**Ionizer bar for benches and small machines**

**Who and why**
Makers of wafer, panel and film equipment lose product to static charge. They need a slim static eliminator bar that blows ions of both signs onto the work and runs from the machine's own 24 V and air.

**Volume, cost and maker**
- 6,000 a year; factory cost at most €120.
- Longer bars should follow later without a new set of large tools.
- We are a mid-size industrial electronics firm with board assembly, test and a small machine shop. Suppliers cover castings, cable, sheet metal, mouldings, turned parts, profiles, printing and rubber.

**Targets**
- Reach: 50 to 2,000 mm.
- Fits between uprights 420 mm apart; at most 35 mm deep and, aimed straight ahead, 120 mm high, mounts included.
- At most 700 g with mounts.
- Aims at least 40° either way and holds through a 10 g shock in any direction.
- 24 V DC ±10%, at most 250 mA without signal loads.
- Clean dry air up to 0.7 MPa; at most 120 L/min at that pressure.
- Emitters cleaned or changed by hand, supply off, without tools.
- A 10 mm fingertip can't reach an emitter; a touched one gives at most 100 µA.
- Insulation distances to IEC 60664-1.
- 0 to 50 °C, its own ozone, alcohol wipes.

**Must fit**
- M5 x 0.8 air port at either end, for 4 mm tube.
- Ten-way modular plug for supply and signals; six-way for an optional sensor.
- M5 screws in the machine frame.
- Customers' own brackets: four M4 threads at each end, on 22 x 18 mm.

**Use**
- Frequency, alarm level and balance set by screwdriver, with status lamps beside them.

**Design reasoning**

**What the brief asks of the bar**

Three things must share a body under 35 mm deep: air at 0.7 MPa, 24 V electronics and high voltage of both signs. The high voltage needs distance from everything else, so it sets the layout. The mechanical load is the 10 g shock. For a bar of about 0.5 kg that is 50 N, or 25 N at each end.

**Making ions that reach two metres**

Sharp points at high voltage make the ions. One mains-frequency AC transformer could feed them all, but ions of opposite sign then leave close together and recombine on the way to distant work. I use separate plus and minus generators, pulsed in turn at an adjustable low frequency, with an air jet between each pair of points. The control must let one generator bleed down before it starts the other, because the air between contacts of opposite sign is enough for 7 kV but not for both poles live at once. That circuit isn't designed or in the model yet. It may lower the top pulse frequency; how far is to be measured.

The generators are bought, potted modules of ±7 kV and 1.5 W. Each has a 100 MΩ limiting resistor, so a touched point gives 7 kV / 100 MΩ = 70 µA. A remote high-voltage supply would make the bar slimmer, but adds a second box and a high-voltage cable to the customer's machine.

Three stations stand at 80 mm pitch. A 0.7 mm orifice passes about 31 L/min at 0.7 MPa, so three take 93 L/min. A fourth would take the bar to 124 L/min, over the limit.

**One profile for air, boards and high voltage**

Two moulded half-shells would work at this length, but every longer bar would need new large moulds. An aluminium profile can be cut to any length, but puts earthed metal round the 7 kV contacts. At the same section of about 480 mm² it would also weigh 0.36 kg against 0.14 kg in ABS, and take the product past 700 g.

So the housing is extruded ABS, 280 mm long and 30 mm wide, closed by an extruded ABS cover to a height of 52 mm. From the crown down it holds:

- a 5 mm air passage, which needs no separate tube. At full flow the air moves at about 10 m/s;
- a bay 24 mm high with grooves for two boards, one on either side of the nozzles;
- an 8.4 mm throat, then a channel for the high-voltage sockets.

The throat passes the 8 mm nozzles and two generator leads, and otherwise keeps the boards away from the contacts. Copper on the boards' inner faces stops 11 mm short of the contacts' level. Extrusion asks for one constant section, so the screw ports are part of it. Milling adds the panel openings, nozzle seats and dowel holes.

**Air without leaks into the electronics**

Each nozzle is turned from PVDF, because its tip stands in the ozone. It screws into the passage wall with an M6 x 0.75 thread. An O-ring of 1 mm cord sits in a 0.75 mm gap, a squeeze of 25%. Air pushes the nozzle out with 0.7 MPa x 33 mm² = 23 N, which about 4 mm of thread carries at under 1 MPa of shear; ABS yields at about 40 MPa.

At the ends, a brass M5 bush is moulded into each ABS cap. A face O-ring of 1.5 mm cord in a 1.15 mm gap seals it to the passage. One port takes the tube fitting and the other a plug, and the user may swap them.

**Emitters that come out by hand**

Screwed-in needles would need a tool near sharp points. I put two tungsten needles, 16 mm apart, in a moulded cartridge that turns on the nozzle. It enters 30° askew. Turning it into line carries two lugs behind the cover, past elastic catches and against a stop.

Spring contacts press on the needles' rear posts with about 0.7 N each, so no wire moves. The nearest contacts of opposite sign are 12.7 mm apart.

The points lie 4.5 mm inside a hood with a slot 9 mm wide. A 10 mm fingertip sinks 5 − √(5² − 4.5²) = 2.8 mm, which leaves 1.7 mm.

Cartridges are glass-filled PBT and sockets PC-ABS, both flame-retardant and injection moulded. At 18,000 of each a year, moulding also gives the clips, catches and stops at no extra step. Contacts are stamped from spring strip. Four equal lengths of 20 kV wire link them in two buses, one on each side of the bar.

**Ends and tilt**

A 2 mm stainless end plate clamps each cap with three tapping screws, two into the housing and one into the cover. It carries the customer's four M4 threads. Plain 2 mm sheet holds fewer than three pitches, so collars are drawn to 3.6 mm, which is five.

Our own mount bolts to the same threads: a stainless bracket plate and an L-shaped foot. A toothed joint would hold without friction, but aims only in steps. An arc slot and two M4 screws give any angle to 45° each way.

The mass centre lies about 44 mm from the pivot, so a shock across the bar gives 25 N x 44 mm = 1.1 N m a side. The clamp screw at 12 mm radius, with 2 kN of tension and friction of 0.15, holds 3.6 N m. Along the bar the feet act as two legs of a frame. The foot sees about 55 MPa beside the arc slot and 65 MPa beside the sole's slots; 304 steel yields at about 205 MPa.

The soles turn outward, where their screws stay in reach. Plates and feet are stamped, which suits 12,000 of each a year.

**Panel**

Both modular sockets, the lamps and the three adjusters face one side. A laser-cut polyester overlay frames the openings and carries the dial ticks. Eight LEDs on the control board stand 4 mm behind the housing wall, one to each lamp window. Whether light spills into the next window is to be tested.

**Order of assembly**

1. Solder the generators and sockets to the main board, join the control board by a pin header, and slide both in from the end.
2. Screw in the nozzles. They must follow the boards, because the header and generators cross the middle plane.
3. Stake the contacts, link the three sockets on a jig, and lower them together over the nozzles. Solder the two generator leads from the open side.
4. Snap on the cover; fit caps, end plates, brackets and feet, then the air fitting and plug.
5. Crimp the needles, press them into the cartridges and twist these in.
6. Stick on the diffuser, overlay and labels.

**Check against the brief**

- Reach of 50 to 2,000 mm: to be tested.
- Length 364 mm of 420: met.
- Depth 30.4 mm of 35, overlay included: met for the bar and its mounts. Plugs and cables stand out further; whether the 35 mm must cover them is to be asked of the buyer.
- Height 45.5 + 52 + 10 = 107.5 mm of 120: met.
- Mass about 0.55 kg of 0.7, estimated from volumes: to be weighed.
- Aim 45° against 40°: met. At the end of travel the bracket plate still clears the frame by 7 mm.
- 10 g shock: the clamp holds by the sum above. The soles under a shock across the bar are to be worked out with their screws at the slots' outer ends, then tested, as is the tapping screws' grip in ABS.
- Supply: the bar is rated at 4.8 W, 3 W of it for the generators. At 21.6 V that is 222 mA of 250. This isn't shown yet: the control circuit must be designed to run on the other 1.8 W, and the current measured.
- Air: about 93 L/min of 120 by calculation; flow and tightness to be tested.
- Emitters out by hand: met by the twist lock.
- Touch: 70 µA of 100, and the fingertip stays clear: met. A thin probe can still reach a point, because the hood is open for the ions.
- IEC 60664-1: missed. The 12.7 mm of air between poles is enough for 7 kV, which asks about 9.5 mm, but only once a control circuit keeps both poles from being live at once. Along surfaces, the paths between poles, and from contacts to boards, are shorter than its creepage distances. Wells round the needles lengthen them, but the bar relies on the limiting resistors and on regular cleaning. Before release the surface paths must be lengthened to the standard's distances, for which room in the cartridge and throat is still to be shown. The model still has the shorter surface paths.
- 0 to 50 °C, ozone and alcohol: PVDF, PBT and FKM suit it, but ozone and alcohol can crack ABS under load. Life is to be tested, above all at the screw ports and snap hooks; if they crack, the profiles and caps need another plastic.
- M5 ports, M4 threads and M5 frame slots: met. The panel openings take both modular plugs bare, but not with a moulded boot; whether customers' cables have one is to be asked.
- Screwdriver settings and status lamps: missed as yet. The adjusters and LEDs stand behind their openings, but the circuit that reads and drives them is still to be designed, and the model doesn't have it.
- Longer bars: both profile dies, the moulds and the end parts carry over. Boards and machining change.
- €120: not costed; suppliers' prices must be gathered before release. The extruded body, stamped mounts and bought generators serve it.

design.py (build123d, millimetres) builds the pieces and their assembly, and ends with product, the parts list, where each made piece names the folder of its shop programs. Its other words: bodies: what moves as one, the first standing still; joins: how the copies of a body hold; joints: a tree, each at 0 in the pose drawn; after: joints that move first; holds_by: the pair that keeps a setting, or hand, or load; stops: copies that meet at the end of a range; order: each copy with the way it comes from, and how far; show: about six seconds of the product at work; stands: false if it is held, hung or bolted down; mounted: what a wall, door or bench holds; limbs: a latch, tab or flap that bends as part of its piece; yearly: how many are made in a year; spec: the ratings, loads, sizes and flows of such a product; harnesses: wires and cables with their ends, holds and runs, cut to length. Part 1 of 2:

FILE: design.py
"""Pulsed-DC ionizer bar: 24 V in, +-7 kV out, three twist-lock needle cartridges, air purge, tilting end brackets.

Bar frame: x along the bar, y from the crown to the needles, z from the middle plane to the panel.
"""
from build123d import *

# Housing and cover profiles
LENGTH, WIDTH, WALL, CROWN_R, SHOULDER_R, CORNER_R = 280, 30, 2, 17, 12, 4
GROOVE_Y, GROOVE_DEEP, SEAM_Y = 41.5, 0.5, 43.5
HEIGHT, COVER_WALL = 52, 1.5
BAY_Y0, BAY_Y1, SHELF_Y, THROAT, RAILS = 14, 38, 41, 8.4, 22.4  # electronics bay and socket rails
HOOK_Y, HOOK_END, HOOK_ROOT, HOOK_TIP, BARB, SNAP_PLAY = 45, 46.5, 12.4, 13.3, 0.7, 0.3  # snap hooks for the cover
AIR_Y, AIR_D, DECK_Y, VOID_AT, VOID_D = 7.5, 5, 16, (5.4, 6.6), 3.2  # air passage, the wall that takes the nozzles, hollows
CROWN_PORT, COVER_PORT, PORT_D, PORT_SLIT, PORT_RIB = (9, 8.3), (47, 0), 2.3, 1.1, 5.8  # screw ports
PORTS = [CROWN_PORT, (CROWN_PORT[0], -CROWN_PORT[1]), COVER_PORT]

# Panel: rectangles are x0, x1, y0, y1, corner radius
OVERLAY, WARNING, STICKER = (-138.5, 25, 12.5, 41, 1.5), (28, 109, 19.5, 40.5, 1.5), (117, 127, 29.5, 38, 0.5)
JACK_WINDOWS = [(-135, -117, 14.5, 32, 2), (-112.5, -98, 14.5, 32, 2)]
ROW_Y, LAMP, LAMP_PITCH, LAMP_GROUPS = 32.5, 6, 8.5, [(-87.5, 2), (-69.5, 3), (-43, 3)]
LAMPS = [(x + k * LAMP_PITCH, ROW_Y) for x, count in LAMP_GROUPS for k in range(count)]
DIALS, DIAL_D, TRIMMER, TRIMMER_D = [(-16.5, ROW_Y), (-0.5, ROW_Y)], 6, (-0.5, 17.5), 3.8
TICKS, TICK_R0, TICK_R1, TICK_W, TICK_DEEP = 10, 3.8, 5, 0.2, 0.3
OVERLAY_T = 0.4  # thick enough for engraved ticks
LABEL_T = 0.1
DIFFUSER, DIFFUSER_T, LAMP_HOLE = (-92.5, -21, 27.5, 37.5, 2), 0.25, 5

# Electronics
BOARD_Y, BOARD_W, BOARD_T, BOARD_Z, BOARD_PLAY = 26, 26.6, 1.6, 5.4, 0.3  # boards either side of the nozzles
MAIN_L, CONTROL_X, CONTROL_L, HEADER = LENGTH - 0.8, -42, 106, (-66, 19.5)  # the housing shrinks 0.4 more than the board at 0 C
COPPER_Y = 32  # copper on the boards' inner faces ends here, 11 through the throat from the bare 7 kV contacts
JACK_Y, JACK_DEPTH, JACK_H, POWER_X, SIGNAL_X = 26, 16, 17.5, -126.5, -105
POWER_WAYS, SIGNAL_WAYS = 10, 6
MODULE, MODULE_X, OUTPUT_L = (50, 18, 15), (112, 42), 1  # plus and minus generators
OUTPUTS = [(12, BOARD_Z + 2), (-6, BOARD_Z - 2)]  # x, z of each generator's lead: in the throat, one easy bend from its tag
LEAD_D, LEAD_HOLE, LEAD_L = 0.7, 1, 3  # through-hole leads
MODULE_LEADS = [(-20, 5), (-20, 0), (-20, -5), (20, -5)]  # 24 V, 0 V, ion return, screen
HEADER_LEADS = [((k // 2 - 3) * 2.54, (k % 2 - 0.5) * 2.54) for k in range(14)]
JACK_LEADS = {ways: [((k - (ways - 1) / 2) * 1.27, 2 + k % 2 * 2.54) for k in range(ways)] for ways in (POWER_WAYS, SIGNAL_WAYS)}
JACK_PEGS = {ways: [(-x, -4.35), (x, -4.35)] for ways, x in ((POWER_WAYS, 5.7), (SIGNAL_WAYS, 5))}
JACK_PEG_D, JACK_PEG_HOLE = 2.3, 2.4
SWITCH, TRIMMER_BODY, LED = (7.2, 7.2, 2.5), (4.5, 4.5, 2), (3.5, 2.8, 1.9)

# Ends: z runs outward from the housing's end
CAP_T, CAP_R, MARK, SHEET, END_INSET, PLATE_W, PLATE_R, HEEL_R = 8, 0.6, 0.8, 2, 0.7, 27.5, 3, 5
BOLTS = [(y, z) for y in (17.5, 39.5) for z in (-9, 9)]
M4, M4_CLEAR, COLLAR_H = 4, 4.5, 1.6  # sheet and collar hold five pitches, more than a nut
WASHER_T, LOCK_T = 0.8, 1.2  # under the tilt screws
SCREW_CLEAR, BOSS_D, AIR_CLEAR, FITTING_CLEAR = 3.6, 6.4, 8.6, 9.6
HEAD_CONE, SINK_D = 6.3, 6.5  # ISO 15065 countersink for ST2.9: the heads lie 0.1 under the bracket plate
TONGUE_T, TONGUE_H, TONGUE_PLAY = 1.5, 2, 0.2  # tongues that centre a cap in the bay
M5, BUSH_D, BUSH_L, SEAL_GAP = 5, 10, 4, 1.15  # M5 x 0.8 air port behind an O-ring 7 x 1.5
ARM_Y0, ARM_Y1, PIVOT_Y, CLAMP_R = -34.5, 44.5, -17.5, 12
TILT_BOLTS = [(PIVOT_Y, 0), (PIVOT_Y - CLAMP_R, 0)]
FOOT_W, FOOT_TOP, FOOT_DROP, FOOT_OUT, BEND_R = 29.5, 8, 28, 30, 2
SLOT_L, SLOT_W, SLOT_PITCH, SLOT_OUT = 22, 5.5, 19, 15.5  # for M5 screws
TILT = 45  # arc slot in the foot

# Needle stations: z runs outward from the cover's face
STATIONS, NEEDLE_X, TWIST = (-80, 0, 80), 8, 30
MOUTH, KEYWAY = (25, 20), (31, 6)  # openings in the cover
SOCKET_L, SOCKET_W, SOCKET_WALL, CROSS_X, STOP_X, STOP_Y, RIB_GAP = 50, 22, 1.5, 18.5, 12.4, -5.5, 90
SOCKET_BACK, SOCKET_RIM = SHELF_Y - HEIGHT, -COVER_WALL - SNAP_PLAY
SOCKET_FLOOR = SOCKET_BACK + SOCKET_WALL
DOWEL_Y, DOWEL_D, DOWEL_L, DOWEL_HOLE = 9.7, 1.8, 2, 2  # key a socket to the housing
WIRE_D, LANE_Y, SILL_X, SILL_H = 2, 8.8, (4.5, 13.5), 2.6  # each bus has a lane between a socket's wall and the rail
BUS_Y, BUS_Z = LANE_Y + WIRE_D / 2, SOCKET_FLOOR + WIRE_D / 2
CLIP_X, CLIP_W, CLIP_T = (15, -20), 2.5, 1.2  # a bus snaps in from the side, and the rail then shuts the clips
BEAD_Y, BEAD_R = 10.65, 0.3  # closes a clip's mouth to 0.9 of the wire
CLIP_WINDOW, CLIP_WINDOW_Y, SHUT_OFF = (6, 1.5), 9.25, 3  # the mould forms a clip's underside through the floor
CATCH_X, CATCH_Y, CATCH_W, CATCH_SLIT = 14.5, -4, 4, 1  # elastic catches, 0.45 into the lugs' path
PEG_X, PEG_D, PEG_HOLE, HEAD_D, HEAD_H = 23, 1.5, 1.6, 2.6, 0.8  # heat stakes
TAG_X, TAG_Y, EYE_D, PAD_Z = 31, -6, 1.4, SOCKET_FLOOR + 0.8  # a contact's solder eyes, 6 beyond the socket, and its raised seat
LANE_EYE_Y = TAG_Y - 3  # second eye, at the lane's mouth: each wire has an eye to itself
PEGS = [(PEG_X, 0), (PEG_X, TAG_Y)]
LEAF_W, LEAF_T, LEAF_R, LEAF_KNEE, LEAF_CREST, LEAF_RISE, PRELOAD = 3, 0.2, 1, 17.5, 14, 1.5, 0.9  # contact
PADDLE, PADDLE_R = [(10, -LEAF_W / 2), (8.5, -5.8), (5, -5.8), (7, LEAF_W / 2)], 0.8  # under the post's whole path
PLUG, PLUG_H, LUGS, LUG_Z = (24, 8), 6, (29, 4, 1), (-3.5, -1.55)  # cartridge
PLUG_LEAD, LUG_LEAD, BORE_LEAD = 1, 0.4, 0.8  # lead-ins: the cartridge finds its seat from 1.5 aside
FLANGE, FLANGE_Z, HOOD, HOOD_WALL, HOOD_Z = (35, 22), (0.4, 1.8), (28, 12), 1.5, 10  # the points lie 4.5 inside the hood
WELL_D, CHIMNEY_D, CHIMNEY_Z = 4, 6, 3.8  # wells at both ends of a shank lengthen the creepage between the poles
SHANK_D, SHANK_Z, PRESS, SHOULDER_D, SHOULDER_H, POST_D = 2.5, (-2.7, FLANGE_Z[0]), 0.02, 3.5, 0.8, 1.8
BARREL_D, BARREL_Z, BARREL_BORE, CRIMP_D, CRIMP_L, SHANK_LEAD = 1.8, 2.5, 1.1, 1.7, 1.5, 0.2  # crimp barrel, ahead of the shank's seat
POST_Z = PAD_Z + LEAF_RISE + LEAF_T
NEEDLE_D, NEEDLE_Z, NEEDLE_L, POINT_L, POINT_R = 1, -2, 7.5, 3, 0.03
NOZZLE_Y, NOZZLE_D, NOZZLE_END, NOZZLE_CLEAR, NOZZLE_L, TIP_L = 9.5, 8, 5, 5.2, 42, 11
BORE_D, BORE_L, ORIFICE = 3, 35, 0.7
M6, M6_PITCH, TAPPED, DRILLED = 6, 0.75, 9.5, 11.2  # the nozzles screw into the passage wall, M6 x 0.75
SEAT_D, SEAT_L, SEAT_LEAD, SPIGOT_D, SPIGOT_L = 6.5, 2.2, 0.3, 6.4, DECK_Y - NOZZLE_Y
GLAND_D, GLAND_Z, GLAND_L = 5, 4.5, 1.4  # groove behind the thread for an O-ring 5 x 1
DRAFT, ROOT_R, CATCH_OPEN = 0.6, 0.5, 4

# High-voltage wiring
CORE_D, SHORT_AMPS = 0.8, 70e-6  # a wire's tinned end; 7 kV through 100 Mohm
LINK_SPANS, FEED_SPAN = (15, 35, 28.5), 19  # free lengths: a link from eye to clip, clip and eye; a generator's lead
ARCH = (-36, -9.5, BUS_Z + 2)  # a link's slack stands up between two sockets, on its own side
FEED_Y = 50  # a generator's lead leaves its tag toward this level over its boot

UP, DOWN = (Align.CENTER, Align.CENTER, Align.MIN), (Align.CENTER, Align.CENTER, Align.MAX)
CUT = Mode.SUBTRACT


def rect(x0, x1, y0, y1, r=0):
    with BuildSketch() as sketch:
        with Locations(((x0 + x1) / 2, (y0 + y1) / 2)):
            RectangleRounded(x1 - x0, y1 - y0, r) if r else Rectangle(x1 - x0, y1 - y0)
    return sketch.sketch


def band(x0, x1, width, r=0):
    return rect(x0, x1, -width / 2, width / 2, r)


def outline(inset=0):
    """The bar's section: round crown, flat sides, rounded underside."""
    with BuildSketch() as sketch:
        with Locations((HEIGHT, 0)):
            SlotOverall(2 * (HEIGHT - inset), 2 * (CROWN_R - inset))
        add(band(-1, HEIGHT - inset, WIDTH - 2 * inset), mode=Mode.INTERSECT)
        fillet(sketch.vertices().group_by(Axis.X)[0], SHOULDER_R - inset)
        fillet(sketch.vertices().group_by(Axis.X)[-1], CORNER_R - inset)
    return sketch.sketch


def polygon(*points):
    with BuildSketch() as sketch:
        with BuildLine():
            Polyline(*points, close=True)
        make_face()
    return sketch.sketch


def turned(*points):
    """A body of revolution about z from (radius, z) corners."""
    with BuildPart() as body:
        with BuildSketch(Plane.XZ):
            add(polygon(*points))
        revolve(axis=Axis.Z)
    return body.part


def housing_section():
    with BuildSketch() as section:
        add(outline())
        add(rect(0, GROOVE_Y, 0, WIDTH), mode=Mode.INTERSECT)
        add(rect(GROOVE_Y, SEAM_Y - SNAP_PLAY, 0, WIDTH / 2 - GROOVE_DEEP))
        add(polygon((GROOVE_Y, 0), (HOOK_END, 0), (HOOK_END, HOOK_ROOT), (HOOK_Y, HOOK_TIP), (HOOK_Y, HOOK_ROOT), (GROOVE_Y, HOOK_ROOT)))
        add([band(BAY_Y0, BAY_Y1, WIDTH - 2 * WALL, 1), band(BAY_Y1, SHELF_Y, THROAT), band(SHELF_Y, HEIGHT, RAILS)], mode=CUT)
        add(rect(BAY_Y0, DECK_Y, 0, BOARD_Z))
        with Locations((BOARD_Y, BOARD_Z + BOARD_T / 2)):
            Rectangle(BOARD_W + 2 * BOARD_PLAY, BOARD_T + 2 * BOARD_PLAY, mode=CUT)
        for at, d in (((AIR_Y, 0), AIR_D), (VOID_AT, VOID_D), (CROWN_PORT, PORT_D)):
            with Locations(at):
                Circle(d / 2, mode=CUT)
        SlotCenterPoint((Vector(VOID_AT) + Vector(CROWN_PORT)) / 2, CROWN_PORT, PORT_SLIT, mode=CUT)
        mirror(about=Plane.XZ)
    return section.sketch


def make_housing():
    with BuildPart() as housing:
        with BuildSketch(Plane.YZ):
            add(housing_section())
        extrude(amount=LENGTH / 2, both=True)
        with BuildSketch(Plane.XY.offset(WIDTH / 2)):
            add([rect(*window) for window in JACK_WINDOWS])
            for places, d in ((LAMPS, LAMP_HOLE), (DIALS, DIAL_D), ([TRIMMER], TRIMMER_D)):
                with Locations(*places):
                    Circle(d / 2)
        extrude(amount=-WALL - 1, mode=CUT)
        with BuildSketch(Plane.XY.offset(WIDTH / 2)):
            add(rect(*DIFFUSER))
            offset(amount=0.2)
        extrude(amount=-DIFFUSER_T, mode=CUT)
        with Locations(*[Plane((x, DECK_Y, 0), z_dir=(0, 1, 0)) for x in STATIONS]):
            CounterSinkHole(SEAT_D / 2, SEAT_D / 2 + SEAT_LEAD, SEAT_L, 60)
            Hole(M6 / 2, TAPPED)
            Hole((M6 - M6_PITCH) / 2, DRILLED)
        with Locations(*[Plane((x, SHELF_Y, z), z_dir=(0, 1, 0)) for x in STATIONS for z in (-DOWEL_Y, DOWEL_Y)]):
            Hole(DOWEL_HOLE / 2, SHELF_Y - BAY_Y1)
    return housing.part


def cover_section():
    inner, barb = WIDTH / 2 - COVER_WALL, HOOK_TIP - BARB
    with BuildSketch() as section:
        add(outline())
        add(outline(COVER_WALL), mode=CUT)
        add(polygon((SEAM_Y, inner), (HOOK_Y - 0.4, barb), (HOOK_Y, barb), (HOOK_Y, inner)))
        add(band(COVER_PORT[0], HEIGHT, 2 * COVER_WALL))
        with Locations(COVER_PORT):
            Circle(PORT_RIB / 2)
            Circle(PORT_D / 2, mode=CUT)
        add(band(SEAM_Y, COVER_PORT[0], PORT_SLIT), mode=CUT)
        add(rect(SEAM_Y, HEIGHT, 0, WIDTH), mode=Mode.INTERSECT)
        mirror(about=Plane.XZ)
    return section.sketch


def make_cover():
    with BuildPart() as cover:
        with BuildSketch(Plane.YZ):
            add(cover_section())
        extrude(amount=LENGTH / 2, both=True)
        faces = [Plane((x, HEIGHT, 0), (1, 0, 0), (0, 1, 0)) for x in STATIONS]
        with Locations(*[face.offset(-COVER_WALL) for face in faces]):  # the screw rib stays at the ends only, clear of the wires
            Box(RIB_GAP, PORT_RIB + 1, HEIGHT - SEAM_Y, align=DOWN, mode=CUT)
        with BuildSketch(*faces):
            SlotOverall(*MOUTH)
            SlotOverall(*KEYWAY, rotation=-TWIST)
        extrude(amount=-COVER_WALL, mode=CUT)
    return cover.part


def make_end_cap():
    with BuildPart() as cap:
        extrude(outline(), CAP_T, taper=DRAFT)
        fillet(cap.edges().group_by(Axis.Z)[-1], CAP_R)
        with BuildSketch(Plane.XY.offset(CAP_T)) as hollow:  # cored out under the end plate
            add(band(CROWN_PORT[0] + BOSS_D / 2, HEIGHT - WALL, WIDTH - 2 * WALL))
            add(band(COVER_PORT[0] - BOSS_D / 2, HEIGHT, BOSS_D), mode=CUT)
            with Locations((AIR_Y, 0)):
                Circle(BUSH_D / 2 + WALL, mode=CUT)
            fillet(hollow.vertices(), WALL)
            with Locations(VOID_AT, (VOID_AT[0], -VOID_AT[1])):
                Circle(1.2)
        extrude(amount=WALL - CAP_T, taper=DRAFT, mode=CUT)
        fillet(cap.edges().filter_by_position(Axis.Z, WALL - 0.1, WALL + 0.1), ROOT_R)
        with BuildSketch(), Locations(*PORTS):
            Circle(SCREW_CLEAR / 2)
        extrude(amount=CAP_T, taper=-DRAFT, mode=CUT)
        with BuildSketch(), Locations(((BAY_Y0 + BAY_Y1) / 2, 0)), GridLocations(0, WIDTH - 2 * (WALL + TONGUE_PLAY) - TONGUE_T, 1, 2):
            SlotOverall(BAY_Y1 - BAY_Y0 - 2 * TONGUE_PLAY, TONGUE_T)
        extrude(amount=-TONGUE_H, taper=DRAFT)
        with Locations((AIR_Y, 0)):
            Hole(AIR_CLEAR / 2)
            Cylinder(BUSH_D / 2, SEAL_GAP + BUSH_L, align=UP, mode=CUT)
        with Locations((0, 0, 0), (0, 0, CAP_T)):  # centre marks on the crown
            Box(MARK, MARK, 2 * MARK, mode=CUT)
    return cap.part


def make_end_plate():
    with BuildPart() as plate:
        extrude(outline(END_INSET), SHEET)
        with Locations(*BOLTS):  # drawn collars tapped M4
            Cylinder((M4 + SHEET) / 2, COLLAR_H, align=DOWN)
            Hole(M4 / 2)
        with Locations((AIR_Y, 0)):
            Hole(AIR_CLEAR / 2)
        with Locations(*[(*port, SHEET) for port in PORTS]):
            CounterSinkHole(SCREW_CLEAR / 2, SINK_D / 2, counter_sink_angle=90)
    return plate.part


def make_bracket_plate():
    with BuildPart() as plate:
        with BuildSketch() as blank:
            add(band(ARM_Y0, ARM_Y1, PLATE_W))
            fillet(blank.vertices().group_by(Axis.X)[0], PLATE_R)
            fillet(blank.vertices().group_by(Axis.X)[-1], HEEL_R)
        extrude(amount=SHEET)
        with Locations(*TILT_BOLTS):  # drawn collars tapped M4
            Cylinder((M4 + SHEET) / 2, COLLAR_H, align=DOWN)
            Hole(M4 / 2)
        fillet([wire.edge() for wire in plate.faces().filter_by(Plane.XY).sort_by(Axis.Z)[-2].inner_wires()], ROOT_R)
        with Locations(*BOLTS):
            Hole(M4_CLEAR / 2)
        with Locations((AIR_Y, 0)):
            Hole(FITTING_CLEAR / 2)
    return plate.part


def make_foot():
    """Origin on the pivot."""
    sole, inner = -FOOT_DROP, SHEET - FOOT_DROP
    with BuildPart() as foot:
        with BuildSketch(Plane.XZ) as side:
            add(polygon((sole, 0), (FOOT_TOP, 0), (FOOT_TOP, SHEET), (inner, SHEET), (inner, FOOT_OUT), (sole, FOOT_OUT)))
            fillet(side.vertices().sort_by_distance((inner, SHEET))[0], BEND_R)
            fillet(side.vertices().sort_by_distance((sole, 0))[0], BEND_R + SHEET)
        extrude(amount=FOOT_W / 2, both=True)
        fillet(foot.edges().filter_by(Axis.Z).group_by(Axis.X)[-1] + foot.edges().filter_by(Axis.X).group_by(Axis.Z)[-1], PLATE_R)
        with BuildSketch():
            Circle(M4_CLEAR / 2)
            SlotArc(Edge.make_circle(CLAMP_R, start_angle=180 - TILT, end_angle=180 + TILT), M4_CLEAR)
        extrude(amount=SHEET, mode=CUT)
        with BuildSketch(Plane.YZ.offset(sole)):
            with Locations((-SLOT_PITCH / 2, SLOT_OUT), (SLOT_PITCH / 2, SLOT_OUT)):
                SlotOverall(SLOT_L, SLOT_W, rotation=90)
        extrude(amount=SHEET, mode=CUT)
    return foot.part


def make_port_bush():
    """Knurled insert: the fitting's gasket seals on one face, the passage's O-ring on the other."""
    with BuildPart() as bush:
        Cylinder(BUSH_D / 2, BUSH_L, align=UP)
        chamfer(bush.edges().filter_by(GeomType.CIRCLE).sort_by(Axis.Z)[-1], 0.3)
        Hole(M5 / 2)
    return bush.part


def make_nozzle():
    """Screwed finger-tight into the passage wall and sealed radially; the choked orifice passes about 30 l/min at 0.7 MPa."""
    with BuildPart() as nozzle:
        for d, z0, z1 in ((M6, 0, GLAND_Z), (GLAND_D, GLAND_Z, SPIGOT_L), (SPIGOT_D, GLAND_Z + GLAND_L, SPIGOT_L),
                          (NOZZLE_D, SPIGOT_L, NOZZLE_L - TIP_L), (NOZZLE_END, SPIGOT_L, NOZZLE_L)):
            with Locations((0, 0, z0)):
                Cylinder(d / 2, z1 - z0, align=UP)
        chamfer(nozzle.edges().sort_by(Axis.Z)[0], 0.5)
        chamfer(nozzle.edges().sort_by(Axis.Z)[-1], BORE_LEAD)
        add(turned((0, 0), (BORE_D / 2, 0), (BORE_D / 2, BORE_L), (0, BORE_L + 0.3 * BORE_D)), mode=CUT)
        Hole(ORIFICE / 2)
    return nozzle.part


def clip_rooms():
    """The windows in a socket's floor, up to the undersides of the bus clips."""
    with BuildPart() as rooms:
        with BuildSketch(Plane.XY.offset(SOCKET_BACK)), PolarLocations(0, 2), Locations(*[(x, -CLIP_WINDOW_Y) for x in CLIP_X]):
            Rectangle(*CLIP_WINDOW)
        extrude(amount=SOCKET_WALL + WIRE_D, taper=SHUT_OFF)
    return rooms.part


def make_socket(staked=True):
    end, inner, lug, floor = SOCKET_L / 2, LANE_Y - SOCKET_WALL, LUGS[1] / 2, Plane.XY.offset(SOCKET_FLOOR)
    with BuildPart() as socket:
        with Locations((0, 0, SOCKET_BACK)):
            Box(SOCKET_L, SOCKET_W, SOCKET_WALL, align=UP)
            with PolarLocations(DOWEL_Y, 2, 90):
                Cylinder(DOWEL_D / 2, DOWEL_L, align=DOWN)
        chamfer(socket.edges().group_by(Axis.Z)[0], 0.3)
        Hole(NOZZLE_CLEAR / 2)
        with BuildSketch(floor), PolarLocations(0, 2):
            add(rect(0, SILL_X[0], -LANE_Y, STOP_Y))  # stops the plug when the lugs stand in the keyway
            Rectangle(*PLUG, rotation=-TWIST, mode=CUT)
            add(rect(-end, CROSS_X, -LANE_Y, -inner))  # wall between a bus and the other pole
            add(band(CROSS_X, CROSS_X + SOCKET_WALL, 2 * LANE_Y))  # cross wall
            add(band(0, end, LUGS[1]), mode=CUT)
            add([rect(STOP_X, CROSS_X, lug, lug + SOCKET_WALL), rect(STOP_X, STOP_X + SOCKET_WALL, lug, LANE_Y)])  # braced stop of the locked lug
        extrude(amount=SOCKET_RIM - SOCKET_FLOOR, taper=DRAFT)
        with BuildSketch(Plane.XY.offset(SOCKET_RIM)), PolarLocations(0, 2):  # the wall runs on as a sill where the plug swings over it
            add(rect(*SILL_X, -BUS_Y, STOP_Y))
        extrude(amount=SOCKET_FLOOR + SILL_H - SOCKET_RIM, taper=DRAFT, mode=CUT)
        with BuildSketch(floor), PolarLocations(0, 2):  # clips hold each bus down on both sides of the sill
            add([rect(x - CLIP_W / 2, x + CLIP_W / 2, -BUS_Y, -inner - SOCKET_WALL / 2) for x in CLIP_X])
        extrude(amount=WIRE_D + CLIP_T, taper=DRAFT)
        add(clip_rooms(), mode=CUT)
        with PolarLocations(0, 2), Locations(*[(x, -BEAD_Y, SOCKET_FLOOR) for x in CLIP_X]):
            Cylinder(BEAD_R, CLIP_W, rotation=(0, 90, 0))
        with BuildSketch(floor), PolarLocations(0, 2):  # each catch stands on a tongue of the floor, which bends with it
            for slit, mode in ((CATCH_SLIT, Mode.ADD), (0, CUT)):
                with Locations((0, CATCH_Y)):
                    add(band(CATCH_X - SOCKET_WALL / 2 - slit, CROSS_X, CATCH_W + 2 * slit + 0.2), mode=mode)
        extrude(amount=-SOCKET_WALL, mode=CUT)
        with BuildSketch(floor), PolarLocations(0, 2), Locations((CATCH_X, CATCH_Y)):
            SlotOverall(CATCH_W, SOCKET_WALL, rotation=90)
        extrude(amount=SOCKET_RIM - SOCKET_FLOOR - 0.2, taper=DRAFT)
        with BuildSketch(floor), PolarLocations(0, 2):
            add(rect(CROSS_X, end, TAG_Y - LEAF_W / 2, LEAF_W))
        extrude(amount=PAD_Z - SOCKET_FLOOR)
        with PolarLocations(0, 2), Locations(*[(*peg, PAD_Z + LEAF_T) for peg in PEGS]):
            Cylinder(PEG_D / 2, LEAF_T, align=DOWN)
            head = HEAD_D if staked else PEG_D
            Cylinder(head / 2, HEAD_H * (HEAD_D / head) ** 2, align=UP)
    return socket.part


def make_contact():
    """Leaf of 0.8 N/mm with a paddle for the needle's post, a staked root and a two-eyed solder tag that stands in free air."""
    half, end = LEAF_W / 2, TAG_X + LEAF_W / 2
    with BuildPart() as contact:
        with BuildSketch(Plane.XZ):
            with BuildLine():
                FilletPolyline((end, 0), (LEAF_KNEE, 0), (LEAF_CREST, LEAF_RISE), (0, LEAF_RISE), radius=LEAF_R)
                offset(amount=LEAF_T, side=Side.RIGHT)
            make_face()
        extrude(amount=SOCKET_W / 2, both=True)
        with BuildSketch() as plan:
            add(polygon(*reversed(PADDLE), (PEG_X, -half), (PEG_X, half)))
            add([rect(PEG_X - half, PEG_X + half, TAG_Y - half, half), rect(PEG_X, end, TAG_Y - half, TAG_Y + half)])
            add(rect(TAG_X - half, end, LANE_EYE_Y - half, TAG_Y))
            fillet([corner for corner in plan.vertices() if abs(corner.X - PEG_X) > LEAF_W], PADDLE_R)
        extrude(amount=LEAF_RISE + LEAF_T, mode=Mode.INTERSECT)
        with Locations(*PEGS):
            Hole(PEG_HOLE / 2)
        with Locations((TAG_X, TAG_Y), (TAG_X, LANE_EYE_Y)):
            Hole(EYE_D / 2)
    return contact.part


def make_cartridge():
    """Turns on the nozzle; its lugs pass the keyway and lock behind the cover, between stop and catch."""
    with BuildPart() as cartridge:
        with BuildSketch(Plane.XY.offset(FLANGE_Z[0])):
            SlotOverall(*FLANGE)
        extrude(amount=FLANGE_Z[1] - FLANGE_Z[0], taper=DRAFT)
        with BuildSketch(Plane.XY.offset(FLANGE_Z[1])):
            SlotOverall(*HOOD)
        extrude(amount=HOOD_Z - FLANGE_Z[1], taper=DRAFT)
        with BuildSketch(Plane.XY.offset(HOOD_Z)):
            SlotOverall(HOOD[0] - 2 * HOOD_WALL, HOOD[1] - 2 * HOOD_WALL)
        extrude(amount=FLANGE_Z[1] - HOOD_Z, taper=DRAFT, mode=CUT)
        floor, brim = cartridge.faces().filter_by(Plane.XY).group_by(Axis.Z)[1].sort_by(SortBy.AREA)
        fillet(floor.edges() + brim.inner_wires()[0].edges(), ROOT_R)
        with BuildSketch(Plane.XY.offset(FLANGE_Z[0])):
            SlotOverall(*PLUG)
        extrude(amount=-PLUG_H - FLANGE_Z[0], taper=DRAFT)
        with BuildSketch(Plane.XY.offset(LUG_Z[0] + LUG_LEAD)) as lugs:
            RectangleRounded(*LUGS)
        extrude(amount=LUG_Z[1] - LUG_Z[0] - LUG_LEAD)
        extrude(lugs.sketch, -LUG_LEAD, taper=45)
        tip = PLUG[0] / 2
        add(turned((tip - PLUG_LEAD, -PLUG_H), (tip, -PLUG_H), (tip, PLUG_LEAD - PLUG_H)), mode=CUT)
        with Locations(Plane((0, 0, -PLUG_H), z_dir=(0, 0, -1))):
            CounterSinkHole(NOZZLE_CLEAR / 2, NOZZLE_CLEAR / 2 + BORE_LEAD, counter_sink_angle=90)
        for d, z0, z1, mode in ((CHIMNEY_D, FLANGE_Z[1], CHIMNEY_Z, Mode.ADD), (WELL_D, CHIMNEY_Z, SHANK_Z[1], CUT), (WELL_D, -PLUG_H, SHANK_Z[0], CUT)):
            with BuildSketch(Plane.XY.offset(z0)), PolarLocations(NEEDLE_X, 2):
                Circle(d / 2)
            extrude(amount=z1 - z0, taper=DRAFT, mode=mode)
        with PolarLocations(NEEDLE_X, 2):
            Hole((SHANK_D - PRESS) / 2)
    return cartridge.part


def make_shank(crimped=True):
    back, front = SHANK_Z
    with BuildPart() as shank:
        with Locations((0, 0, back)):
            Cylinder(SHANK_D / 2, front - back, align=UP)
            Cylinder(SHOULDER_D / 2, SHOULDER_H, align=DOWN)
            Cylinder(POST_D / 2, back - POST_Z, align=DOWN)
        rims = shank.edges().filter_by(GeomType.CIRCLE).sort_by(Axis.Z)
        chamfer([rims[0], rims[-1]], SHANK_LEAD)
        Cylinder(BARREL_D / 2, BARREL_Z, align=UP)
        add(turned((0, NEEDLE_Z - 0.3 * BARREL_BORE), (BARREL_BORE / 2, NEEDLE_Z), (BARREL_BORE / 2, BARREL_Z), (0, BARREL_Z)), mode=CUT)
        if crimped:
            with Locations((0, 0, BARREL_Z)):
                for d, mode in ((BARREL_D, CUT), (CRIMP_D, Mode.ADD), (NEEDLE_D - PRESS, CUT)):
                    Cylinder(d / 2, CRIMP_L, align=DOWN, mode=mode)
    return shank.part


def make_needle():
    return turned((0, 0), (NEEDLE_D / 2, 0), (NEEDLE_D / 2, NEEDLE_L - POINT_L), (POINT_R, NEEDLE_L), (0, NEEDLE_L))


def make_overlay():
    with BuildPart() as overlay:
        with BuildSketch():
            add(rect(*OVERLAY))
            add([rect(*window) for window in JACK_WINDOWS], mode=CUT)
            with Locations(*LAMPS):
                RectangleRounded(LAMP, LAMP, 1, mode=CUT)
            for places, d in ((DIALS, DIAL_D), ([TRIMMER], TRIMMER_D)):
                with Locations(*places):
                    Circle(d / 2, mode=CUT)
        extrude(amount=OVERLAY_T)
        with BuildSketch(Plane.XY.offset(OVERLAY_T)):
            with Locations(*DIALS), PolarLocations((TICK_R0 + TICK_R1) / 2, TICKS, 90):
                Rectangle(TICK_R1 - TICK_R0, TICK_W)
        extrude(amount=-TICK_DEEP, mode=CUT)
    return overlay.part


def flat(shape, thickness):
    with BuildPart() as sheet:
        extrude(shape, thickness)
    return sheet.part


def make_diffuser():
    return flat(rect(*DIFFUSER), DIFFUSER_T)


def make_warning_label():
    return flat(rect(*WARNING), LABEL_T)


def make_lot_label():
    return flat(rect(*STICKER), LABEL_T)


def bare_board(middle, length, leads, pegs=()):
    with BuildPart() as board:
        Box(length, BOARD_W, BOARD_T, align=UP)
        for parts, d in ((leads, LEAD_HOLE), (pegs, JACK_PEG_HOLE)):
            for (x, y), places in parts:
                with Locations((x - middle, y - BOARD_Y)), Locations(*places):
                    Hole(d / 2)
    return board.part


def make_main_board():
    jacks, pegs = ([((POWER_X, JACK_Y), places[POWER_WAYS]), ((SIGNAL_X, JACK_Y), places[SIGNAL_WAYS])] for places in (JACK_LEADS, JACK_PEGS))
    return bare_board(0, MAIN_L, [*jacks, (HEADER, HEADER_LEADS), *[((x, BOARD_Y), MODULE_LEADS) for x in MODULE_X]], pegs)


def make_control_board():
    return bare_board(CONTROL_X, CONTROL_L, [(HEADER, HEADER_LEADS)])


def make_jack(width, mouth, ways):
    with BuildPart() as jack:
        Box(width, JACK_DEPTH, JACK_H, align=UP)
        with BuildSketch(Plane.XY.offset(JACK_H)):
            add([rect(-w / 2, w / 2, y, 5.5) for w, y in ((mouth, -1.4), (6.2, -3.2), (4.1, -5))])
        extrude(amount=-13, mode=CUT)
        with Locations((0, 4.9, JACK_H - 2)), GridLocations(1.02, 0, ways, 1):
            Box(0.5, 1.2, 11, align=DOWN)
        with Locations(*JACK_LEADS[ways]):
            Cylinder(LEAD_D / 2, LEAD_L, align=DOWN)
        with Locations(*JACK_PEGS[ways]):
            Cylinder(JACK_PEG_D / 2, LEAD_L, align=DOWN)
    return jack.part


def make_module(output_x, output_z):
    with BuildPart() as module:
        Box(*MODULE, align=UP)
        fillet(module.edges().filter_by(Axis.Z), 1.5)
        with Locations(Plane((output_x, MODULE[1] / 2, output_z), z_dir=(0, 1, 0))):  # boot of the potted-in 7 kV lead
            Cylinder(WIRE_D / 2 + 0.3, OUTPUT_L, align=UP)
        with Locations(*MODULE_LEADS):
            Cylinder(LEAD_D / 2, LEAD_L, align=DOWN)
    return module.part


def make_header_bar():
    with BuildPart() as bar:
        Box(17.8, 5, 2 * BOARD_Z)
        with Locations(*HEADER_LEADS):
            Hole(LEAD_D / 2)
    return bar.part


def make_header_pins():
    with BuildPart() as pins:
        with Locations(*HEADER_LEADS):
            Cylinder(LEAD_D / 2, 2 * (BOARD_Z + LEAD_L))
    return pins.part


def make_case(size):
    with BuildPart() as case:
        Box(*size, align=UP)
    return case.part


def make_rotor(d):
    with BuildPart() as rotor:
        Cylinder(d / 2, 1, align=UP)
        with Locations((0, 0, 1)):
            Box(d - 1, 0.6, 1.4, mode=CUT)
    return rotor.part


def make_cap_screw(d, length, head_d, head_h, key):
    with BuildPart() as screw:
        Cylinder(head_d / 2, head_h, align=UP)
        Cylinder(d / 2, length, align=DOWN)
        rims = screw.edges().filter_by(GeomType.CIRCLE).sort_by(Axis.Z)
        chamfer([rims[0], rims[-1]], 0.4)
        with BuildSketch(Plane.XY.offset(head_h)):
            RegularPolygon(key / 2, 6, major_radius=False)
        extrude(amount=-2.2, mode=CUT)
    return screw.part


def make_end_screw():
    with BuildPart() as screw:
        add(turned((0, 0), (0, -19), (0.6, -19), (1.45, -17), (1.45, 1.45 - HEAD_CONE / 2), (2.75, 2.75 - HEAD_CONE / 2), (2.75, 0)))
        for turn in (0, 90):
            Box(2.8, 0.6, 2.4, rotation=(0, 0, turn), mode=CUT)
    return screw.part


def make_fitting():
    """Round-bodied push-in fitting, M5 to 4 mm tube, keyed from inside."""
    with BuildPart() as fitting:
        add(turned((0, -3.5), (M5 / 2, -3.5), (M5 / 2, 0), (4, 0), (4, 11), (3, 11), (3, 12), (3.7, 12), (3.7, 13), (2.05, 13), (2.05, 1), (0, 1)))
        with BuildSketch():
            RegularPolygon(1.25, 6, major_radius=False)
        extrude(amount=4, both=True, mode=CUT)
    return fitting.part


def make_washer():
    return turned((2.15, 0), (4.5, 0), (4.5, WASHER_T), (2.15, WASHER_T))


def make_spring_washer():
    with BuildPart() as washer:
        Cylinder(3.5, LOCK_T, align=UP)
        Hole(2.3)
        with Locations((3, 0, LOCK_T / 2)):
            Box(3, 0.3, 4, rotation=(30, 0, 0), mode=CUT)
    return washer.part


def make_o_ring(bore, cord):
    with BuildPart() as ring:
        Torus((bore + cord) / 2, cord / 2)
    return ring.part

MID = WIDTH / 2
BAR, PANEL = Pos(0, 0, MID), Pos(0, 0, WIDTH)
ON_MAIN, ON_CONTROL = Pos(0, 0, MID - BOARD_Z), Pos(0, 0, MID + BOARD_Z + BOARD_T)
ENDS = [BAR * Rot(0, turn, 0) * Location(Plane.YZ.offset(LENGTH / 2)) for turn in (0, 180)]
SEATS = [BAR * Pos(x, HEIGHT, 0) * Rot(-90, 0, 0) for x in STATIONS]
POLES = [seat * Rot(0, 0, turn) for seat in SEATS for turn in (0, 180)]  # plus, minus

if __name__ == "__main__":
    cap, end_plate, bracket_plate, foot, bush = make_end_cap(), make_end_plate(), make_bracket_plate(), make_foot(), make_port_bush()
    nozzle, socket, contact, cartridge, shank, needle = make_nozzle(), make_socket(), make_contact(), make_cartridge(), make_shank(), make_needle()
    end_screw, short_screw, long_screw = make_end_screw(), make_cap_screw(M4, 6, 7, 4, 3), make_cap_screw(M4, 10, 7, 4, 3)
    assembly = Compound(children=[
        BAR * make_housing(),  # Housing-1
        BAR * make_cover(),  # Cover-1
        *[end * cap for end in ENDS],  # End cap
        *[end * Pos(0, 0, CAP_T) * end_plate for end in ENDS],  # End plate
        *[end * Pos(*port, CAP_T + SHEET - (SINK_D - HEAD_CONE) / 2) * end_screw for end in ENDS for port in PORTS],  # End screw
        *[end * Pos(AIR_Y, 0, SEAL_GAP) * bush for end in ENDS],  # Port bush
        *[end * Pos(AIR_Y, 0, SEAL_GAP / 2) * make_o_ring(7, 1.5) for end in ENDS],  # Port O-ring
        ENDS[0] * Pos(AIR_Y, 0, SEAL_GAP + BUSH_L) * make_fitting(),  # Air fitting-1
        ENDS[1] * Pos(AIR_Y, 0, SEAL_GAP + BUSH_L) * make_cap_screw(M5, 3.5, 8, 3, 2.5),  # Port plug-1
        *[end * Pos(0, 0, CAP_T + SHEET) * bracket_plate for end in ENDS],  # Bracket plate
        *[end * Pos(*bolt, CAP_T + 2 * SHEET) * short_screw for end in ENDS for bolt in BOLTS],  # Bracket screw
        *[end * Pos(PIVOT_Y, 0, CAP_T + 2 * SHEET) * foot for end in ENDS],  # Foot
        *[end * Pos(*bolt, CAP_T + 3 * SHEET) * make_washer() for end in ENDS for bolt in TILT_BOLTS],  # Washer
        *[end * Pos(*bolt, CAP_T + 3 * SHEET + WASHER_T) * make_spring_washer() for end in ENDS for bolt in TILT_BOLTS],  # Spring washer
        *[end * Pos(*bolt, CAP_T + 3 * SHEET + WASHER_T + LOCK_T) * long_screw for end in ENDS for bolt in TILT_BOLTS],  # Tilt screw
        *[seat * Pos(0, 0, NOZZLE_Y - HEIGHT) * nozzle for seat in SEATS],  # Nozzle
        *[seat * Pos(0, 0, NOZZLE_Y + GLAND_Z + GLAND_L / 2 - HEIGHT) * make_o_ring(GLAND_D, 1) for seat in SEATS],  # Nozzle O-ring
        *[seat * socket for seat in SEATS],  # Cartridge socket
        *[pole * Pos(0, 0, PAD_Z) * contact for pole in POLES],  # Contact
        *[seat * cartridge for seat in SEATS],  # Cartridge
        *[pole * Pos(NEEDLE_X, 0, 0) * shank for pole in POLES],  # Needle shank
        *[pole * Pos(NEEDLE_X, 0, NEEDLE_Z) * needle for pole in POLES],  # Needle
        ON_MAIN * Pos(0, BOARD_Y, -BOARD_T) * make_main_board(),  # Main board-1
        ON_MAIN * Pos(POWER_X, JACK_Y) * make_jack(16.5, 11.9, POWER_WAYS),  # Power jack-1
        ON_MAIN * Pos(SIGNAL_X, JACK_Y) * make_jack(13, 9.9, SIGNAL_WAYS),  # Signal jack-1
        ON_MAIN * Pos(MODULE_X[0], BOARD_Y) * make_module(*OUTPUTS[0]),  # Plus module-1
        ON_MAIN * Pos(MODULE_X[1], BOARD_Y) * make_module(*OUTPUTS[1]),  # Minus module-1
        BAR * Pos(*HEADER) * make_header_bar(),  # Header bar-1
        BAR * Pos(*HEADER) * make_header_pins(),  # Header pins-1
        ON_CONTROL * Pos(CONTROL_X, BOARD_Y, -BOARD_T) * make_control_board(),  # Control board-1
        *[ON_CONTROL * Pos(*dial) * make_case(SWITCH) for dial in DIALS],  # Rotary switch
        *[ON_CONTROL * Pos(*dial, SWITCH[2]) * make_rotor(4) for dial in DIALS],  # Switch rotor
        *[ON_CONTROL * Pos(*lamp) * make_case(LED) for lamp in LAMPS],  # Status LED
        ON_CONTROL * Pos(*TRIMMER) * make_case(TRIMMER_BODY),  # Trimmer-1
        ON_CONTROL * Pos(*TRIMMER, TRIMMER_BODY[2]) * make_rotor(3),  # Trimmer rotor-1
        PANEL * Pos(0, 0, -DIFFUSER_T) * make_diffuser(),  # Diffuser-1
        PANEL * make_overlay(),  # Overlay-1
        PANEL * make_warning_label(),  # Warning label-1
        PANEL * make_lot_label(),  # Lot label-1
    ])


def made(folder, material, finish, **more):
    return {"folder": folder, "material": material, "finish": finish, **more}


def bought(name, material, finish, grams, **more):
    return {"bought": name, "material": material, "finish": finish, "grams": grams, **more}


def threads(male, d, pitch, z0, z1, places=((0, 0),)):
    return [{"male": male, "d": d, "pitch": pitch, "from": [*at, z0], "to": [*at, z1]} for at in places]


def copies(name, count, group=0):
    return [f"{name}-{group * count + k + 1}" for k in range(count)]


def point(place, *at):
    return list((place * Pos(*at)).position)


def put(names, way, travel=30, **more):
    return {"put": names, "from": way, "travel": travel, **more}


def eye(pole, y, toward):
    """A wire's tinned end, hooked through one eye of a tag and soldered to a smooth bead, with no strand standing out."""
    at = point(POLES[pole], TAG_X, y, PAD_Z + LEAF_T + CORE_D / 2)
    return {"on": f"Contact-{pole + 1}", "by": "solder", "at": at, "out": list((Vector(toward) - Vector(at)).normalized())}


def harness(sign, name, after, kind, ends, holds, via):
    (word, net, colour), (start, end) = SIGNS[sign], ends
    cable = {"kind": f"{kind}, {colour}", "d": WIRE_D, "from": start, "to": end, "cores": [[net, "1", "1", colour, SHORT_AMPS]]}
    return {"name": f"{word} {name}", "after": after, "ends": ends, "holds": holds, "runs": [[start, *via, end]], "cables": [cable]}


def link(pole, onward, onward_y=TAG_Y):
    """One length of a bus: from a tag's lane eye, through both clips of its socket, to the like tag of the next station."""
    station, arch, (first, lane, last) = pole // 2 + 1, point(POLES[pole], *ARCH), LINK_SPANS
    clips = {f"clip {k + 1}": {"by": f"Cartridge socket-{station}", "at": point(POLES[pole], x, -BUS_Y, BUS_Z), "along": RIGHT} for k, x in enumerate(CLIP_X)}
    ends = {"tag": eye(pole, LANE_EYE_Y, clips["clip 1"]["at"]), "next tag": eye(onward, onward_y, arch)}
    return harness(pole % 2, f"link {station} to {onward // 2 + 1}", "@socket 3", BUS_WIRE, ends, clips, [first, "clip 1", lane, "clip 2", last, arch])


def feed(sign, pole):
    """A generator's potted-in lead, bought cut and tinned: up through the throat to the inner eye of the nearest tag."""
    x, z = OUTPUTS[sign]
    boot, above = (point(ON_MAIN, MODULE_X[sign] + x, y, z) for y in (BOARD_Y + MODULE[1] / 2 + OUTPUT_L, FEED_Y))
    ends = {"module": {"on": f"{SIGNS[sign][0]} module-1", "by": "lead", "at": boot, "out": UNDER}, "tag": eye(pole, TAG_Y, above)}
    return harness(sign, "lead", "@sockets", FEED_WIRE, ends, {}, [FEED_SPAN])


def catch(pole):
    """One elastic catch of a socket, bending about its tongue's root."""
    way = -1 if pole % 2 else 1
    (x0, x1), y, half = sorted((way * (CATCH_X - 1), way * CROSS_X)), way * CATCH_Y, (CATCH_W + CATCH_SLIT) / 2
    return {"name": f"catch {pole + 1}", "of": f"Cartridge socket-{pole // 2 + 1}", "box": [[x0 + 0.1, y - half, SOCKET_BACK - 1], [x1 - 0.1, y + half, 0]],
            "at": point(POLES[pole], CROSS_X, CATCH_Y, SOCKET_BACK + SOCKET_WALL / 2), "axis": list(POLES[pole].y_axis.direction), "range": [0, CATCH_OPEN]}


def cartridge_steps(k):
    emitters = [{"group": f"emitter {n}", "steps": [{"put": [f"Needle shank-{n}"]}, put([f"Needle-{n}"], UNDER)]} for n in (2 * k + 1, 2 * k + 2)]
    steps = [{"put": copies("Cartridge", 1, k)}, *[put(["@" + emitter["group"]], CROWN) for emitter in emitters]]
    twist = {"at": point(SEATS[k], 0, 0, 0), "axis": UNDER, "angle": -TWIST}
    return [*emitters, {"group": f"cartridge {k + 1}", "steps": steps}, put([f"@cartridge {k + 1}"], UNDER, turn=twist)]


def nozzle_steps(k):
    ringed = [{"put": copies("Nozzle", 1, k)}, put(copies("Nozzle O-ring", 1, k), CROWN)]
    return [{"group": f"nozzle {k + 1}", "steps": ringed}, put([f"@nozzle {k + 1}"], UNDER, HEIGHT)]


def socket_group(k):
    staked = [{"put": copies("Contact", 2, k)}, put(copies("Cartridge socket", 1, k), CROWN)]  # the contacts drop onto the pegs, which are then staked
    return {"group": f"socket {k + 1}", "steps": staked}


def end_steps(k):
    out, inward = (RIGHT, LEFT)[k], (LEFT, RIGHT)[k]
    steps = [{"put": copies("Port bush", 1, k)}, put(copies("End cap", 1, k), out),  # the cap is moulded round the bush, not slid on
             put(copies("Port O-ring", 1, k), inward)]
    outer = (("End plate", 1), ("End screw", 3), ("Bracket plate", 1), ("Bracket screw", 4), ("Foot", 1), ("Washer", 2), ("Spring washer", 2), ("Tilt screw", 2))
    return [{"group": f"cap {k + 1}", "steps": steps}, put([f"@cap {k + 1}"], out), *[put(copies(name, count, k), out) for name, count in outer]]


RIGHT, LEFT, UNDER, CROWN, ABOVE = [1, 0, 0], [-1, 0, 0], [0, 1, 0], [0, -1, 0], [0, 0, 1]
STAINLESS, SPRING_STEEL, BEIGE = "stainless steel 304", "stainless spring steel 301", "#d6d4c4 plastic"
SIGNS = [("Plus", "HV_PLUS", "red"), ("Minus", "HV_MINUS", "white")]
BUS_WIRE, FEED_WIRE = "1xAWG22 FEP high-voltage wire 20 kV", "1xAWG24 silicone high-voltage wire 10 kV"
STACKER = "board stacking pin header 2x7, 2.54 mm pitch"
CODE_SWITCH, TRIM_POT = "rotary code switch, 10 detented positions, BCD, 7 mm SMD", "trimmer potentiometer 10k, 4 mm SMD"
IN_BAR = {"Housing": 1, "Cover": 1, "End cap": 2, "End plate": 2, "End screw": 6, "Port bush": 2, "Port O-ring": 2, "Air fitting": 1, "Port plug": 1,
          "Bracket plate": 2, "Bracket screw": 8, "Washer": 4, "Tilt screw": 4, "Nozzle": 3, "Nozzle O-ring": 3, "Cartridge socket": 3, "Contact": 6,
          "Main board": 1, "Power jack": 1, "Signal jack": 1, "Plus module": 1, "Minus module": 1, "Header bar": 1, "Header pins": 1, "Control board": 1,
          "Spring washer": 4, "Rotary switch": 2, "Status LED": len(LAMPS), "Trimmer": 1, "Diffuser": 1, "Overlay": 1, "Warning label": 1, "Lot label": 1}

product = {
    "name": "Ionizer bar, 300 mm",
    "yearly": 6000,
    "pieces": {
        "Housing": made("housing", "ABS", BEIGE, threads=[
            {"male": False, "d": M6, "pitch": M6_PITCH, "from": [x, DECK_Y - SEAT_L, 0], "to": [x, DECK_Y - TAPPED, 0]} for x in STATIONS]),
        "Cover": made("cover", "ABS", BEIGE),
        "End cap": made("end_cap", "ABS", "#9a9b95 plastic"),
        "End plate": made("end_plate", STAINLESS, "stainless steel", threads=threads(False, M4, 0.7, SHEET, -COLLAR_H, BOLTS)),
        "Bracket plate": made("bracket_plate", STAINLESS, "stainless steel", threads=threads(False, M4, 0.7, SHEET, -COLLAR_H, TILT_BOLTS)),
        "Foot": made("foot", STAINLESS, "stainless steel"),
        "Port bush": made("port_bush", "brass C360", "nickel", threads=threads(False, M5, 0.8, BUSH_L, 0)),  # knurl drawn plain
        "Nozzle": made("nozzle", "PVDF", "white plastic", threads=threads(True, M6, M6_PITCH, 0, GLAND_Z)),  # its tip stands in the corona's ozone
        "Cartridge socket": made("socket", "PC-ABS V0", "grey plastic", set=True),
        "Contact": made("contact", SPRING_STEEL, "nickel", flexible=True),  # drawn as it sits; free, it stands PRELOAD higher at the post
        "Cartridge": made("cartridge", "PBT-GF30 V0", "light grey plastic"),
        "Needle shank": made("shank", "brass C260", "nickel", set=True),  # the knurl that holds it is drawn plain
        "Needle": made("needle", "tungsten", "steel"),  # bare ground tungsten; its twelve facets are drawn as a cone
        "Main board": made("main_board", "FR4", "green plastic"),
        "Control board": made("control_board", "FR4", "green plastic"),
        "Diffuser": made("diffuser", "polyester film", "frosted"),
        "Overlay": made("overlay", "polyester film", "#d5d4ca plastic"),
        "Warning label": made("warning_label", "polyester film", "white plastic"),
        "Lot label": made("lot_label", "polyester film", "#dcdcd8 plastic"),
        "Bracket screw": bought("socket cap screw ISO 4762 M4 x 6 with nylon locking patch", STAINLESS, "stainless steel", 1.6, threads=threads(True, M4, 0.7, 0, -6)),
        "Tilt screw": {"bought": "ISO4762 M4x10", "material": STAINLESS, "finish": "stainless steel"},
        "Washer": {"bought": "ISO7089 M4", "material": STAINLESS, "finish": "stainless steel"},
        "Port O-ring": {"bought": "ORING 7x1.5", "material": "rubber FKM"},
        "Nozzle O-ring": {"bought": "ORING 5x1", "material": "rubber FKM"},
        "Spring washer": bought("spring lock washer M4, DIN 7980, square section, 4.1 x 7 x 1.2", SPRING_STEEL, "stainless steel", 0.2),
        "End screw": bought("countersunk tapping screw ISO 7050 ST2.9 x 19", STAINLESS, "stainless steel", 0.9, threads=threads(True, 2.9, -1.1, -1.7, -19)),
        # The gaskets of fitting and plug are drawn as part of them
        "Air fitting": bought("miniature push-in fitting M5 with gasket, 4 mm tube, 10 bar", "brass", "nickel", 3, threads=threads(True, M5, 0.8, 0, -3.5)),
        "Port plug": bought("blanking plug M5 with gasket, 10 bar", "brass", "nickel", 1.7, threads=threads(True, M5, 0.8, 0, -3.5)),
        "Power jack": bought("modular jack 10P10C, upright, for boards", "PBT", "#77787a plastic", 4),
        "Signal jack": bought("modular jack 6P6C, upright, for boards", "PBT", "#8f9db0 plastic", 3),
        "Plus module": bought("potted high-voltage module 24 V 1.5 W, +7 kV, flying lead, with bleed and 100 Mohm limiting resistors", "epoxy", "black plastic", 32),
        "Minus module": bought("potted high-voltage module 24 V 1.5 W, -7 kV, flying lead, with bleed and 100 Mohm limiting resistors", "epoxy", "black plastic", 32),
        "Header bar": bought(STACKER, "PBT", "black plastic", 1.2),
        "Header pins": bought(STACKER, "brass", "gold", 0.8),  # fourteen separate square pins, drawn round and as one piece
        "Rotary switch": bought(CODE_SWITCH, "PPS", "black plastic", 0.3),
        "Switch rotor": bought(CODE_SWITCH, "PPS", "dark grey plastic", 0.02),
        "Trimmer": bought(TRIM_POT, "PPS", "blue plastic", 0.1),
        "Trimmer rotor": bought(TRIM_POT, "PPS", "white plastic", 0.01),
        "Status LED": bought("status LED, PLCC-2, 3.5 x 2.8 x 1.9 mm SMD", "epoxy", "white plastic", 0.03),
    },
    "bodies": {
        "feet": copies("Foot", 2),
        "bar": [copy for name, count in IN_BAR.items() for copy in copies(name, count)],
        **{f"cartridge {k + 1}": copies("Cartridge", 1, k) + copies("Needle shank", 2, k) + copies("Needle", 2, k) for k in range(3)},
        "level": ["Switch rotor-1"], "frequency": ["Switch rotor-2"], "balance": ["Trimmer rotor-1"],
    },
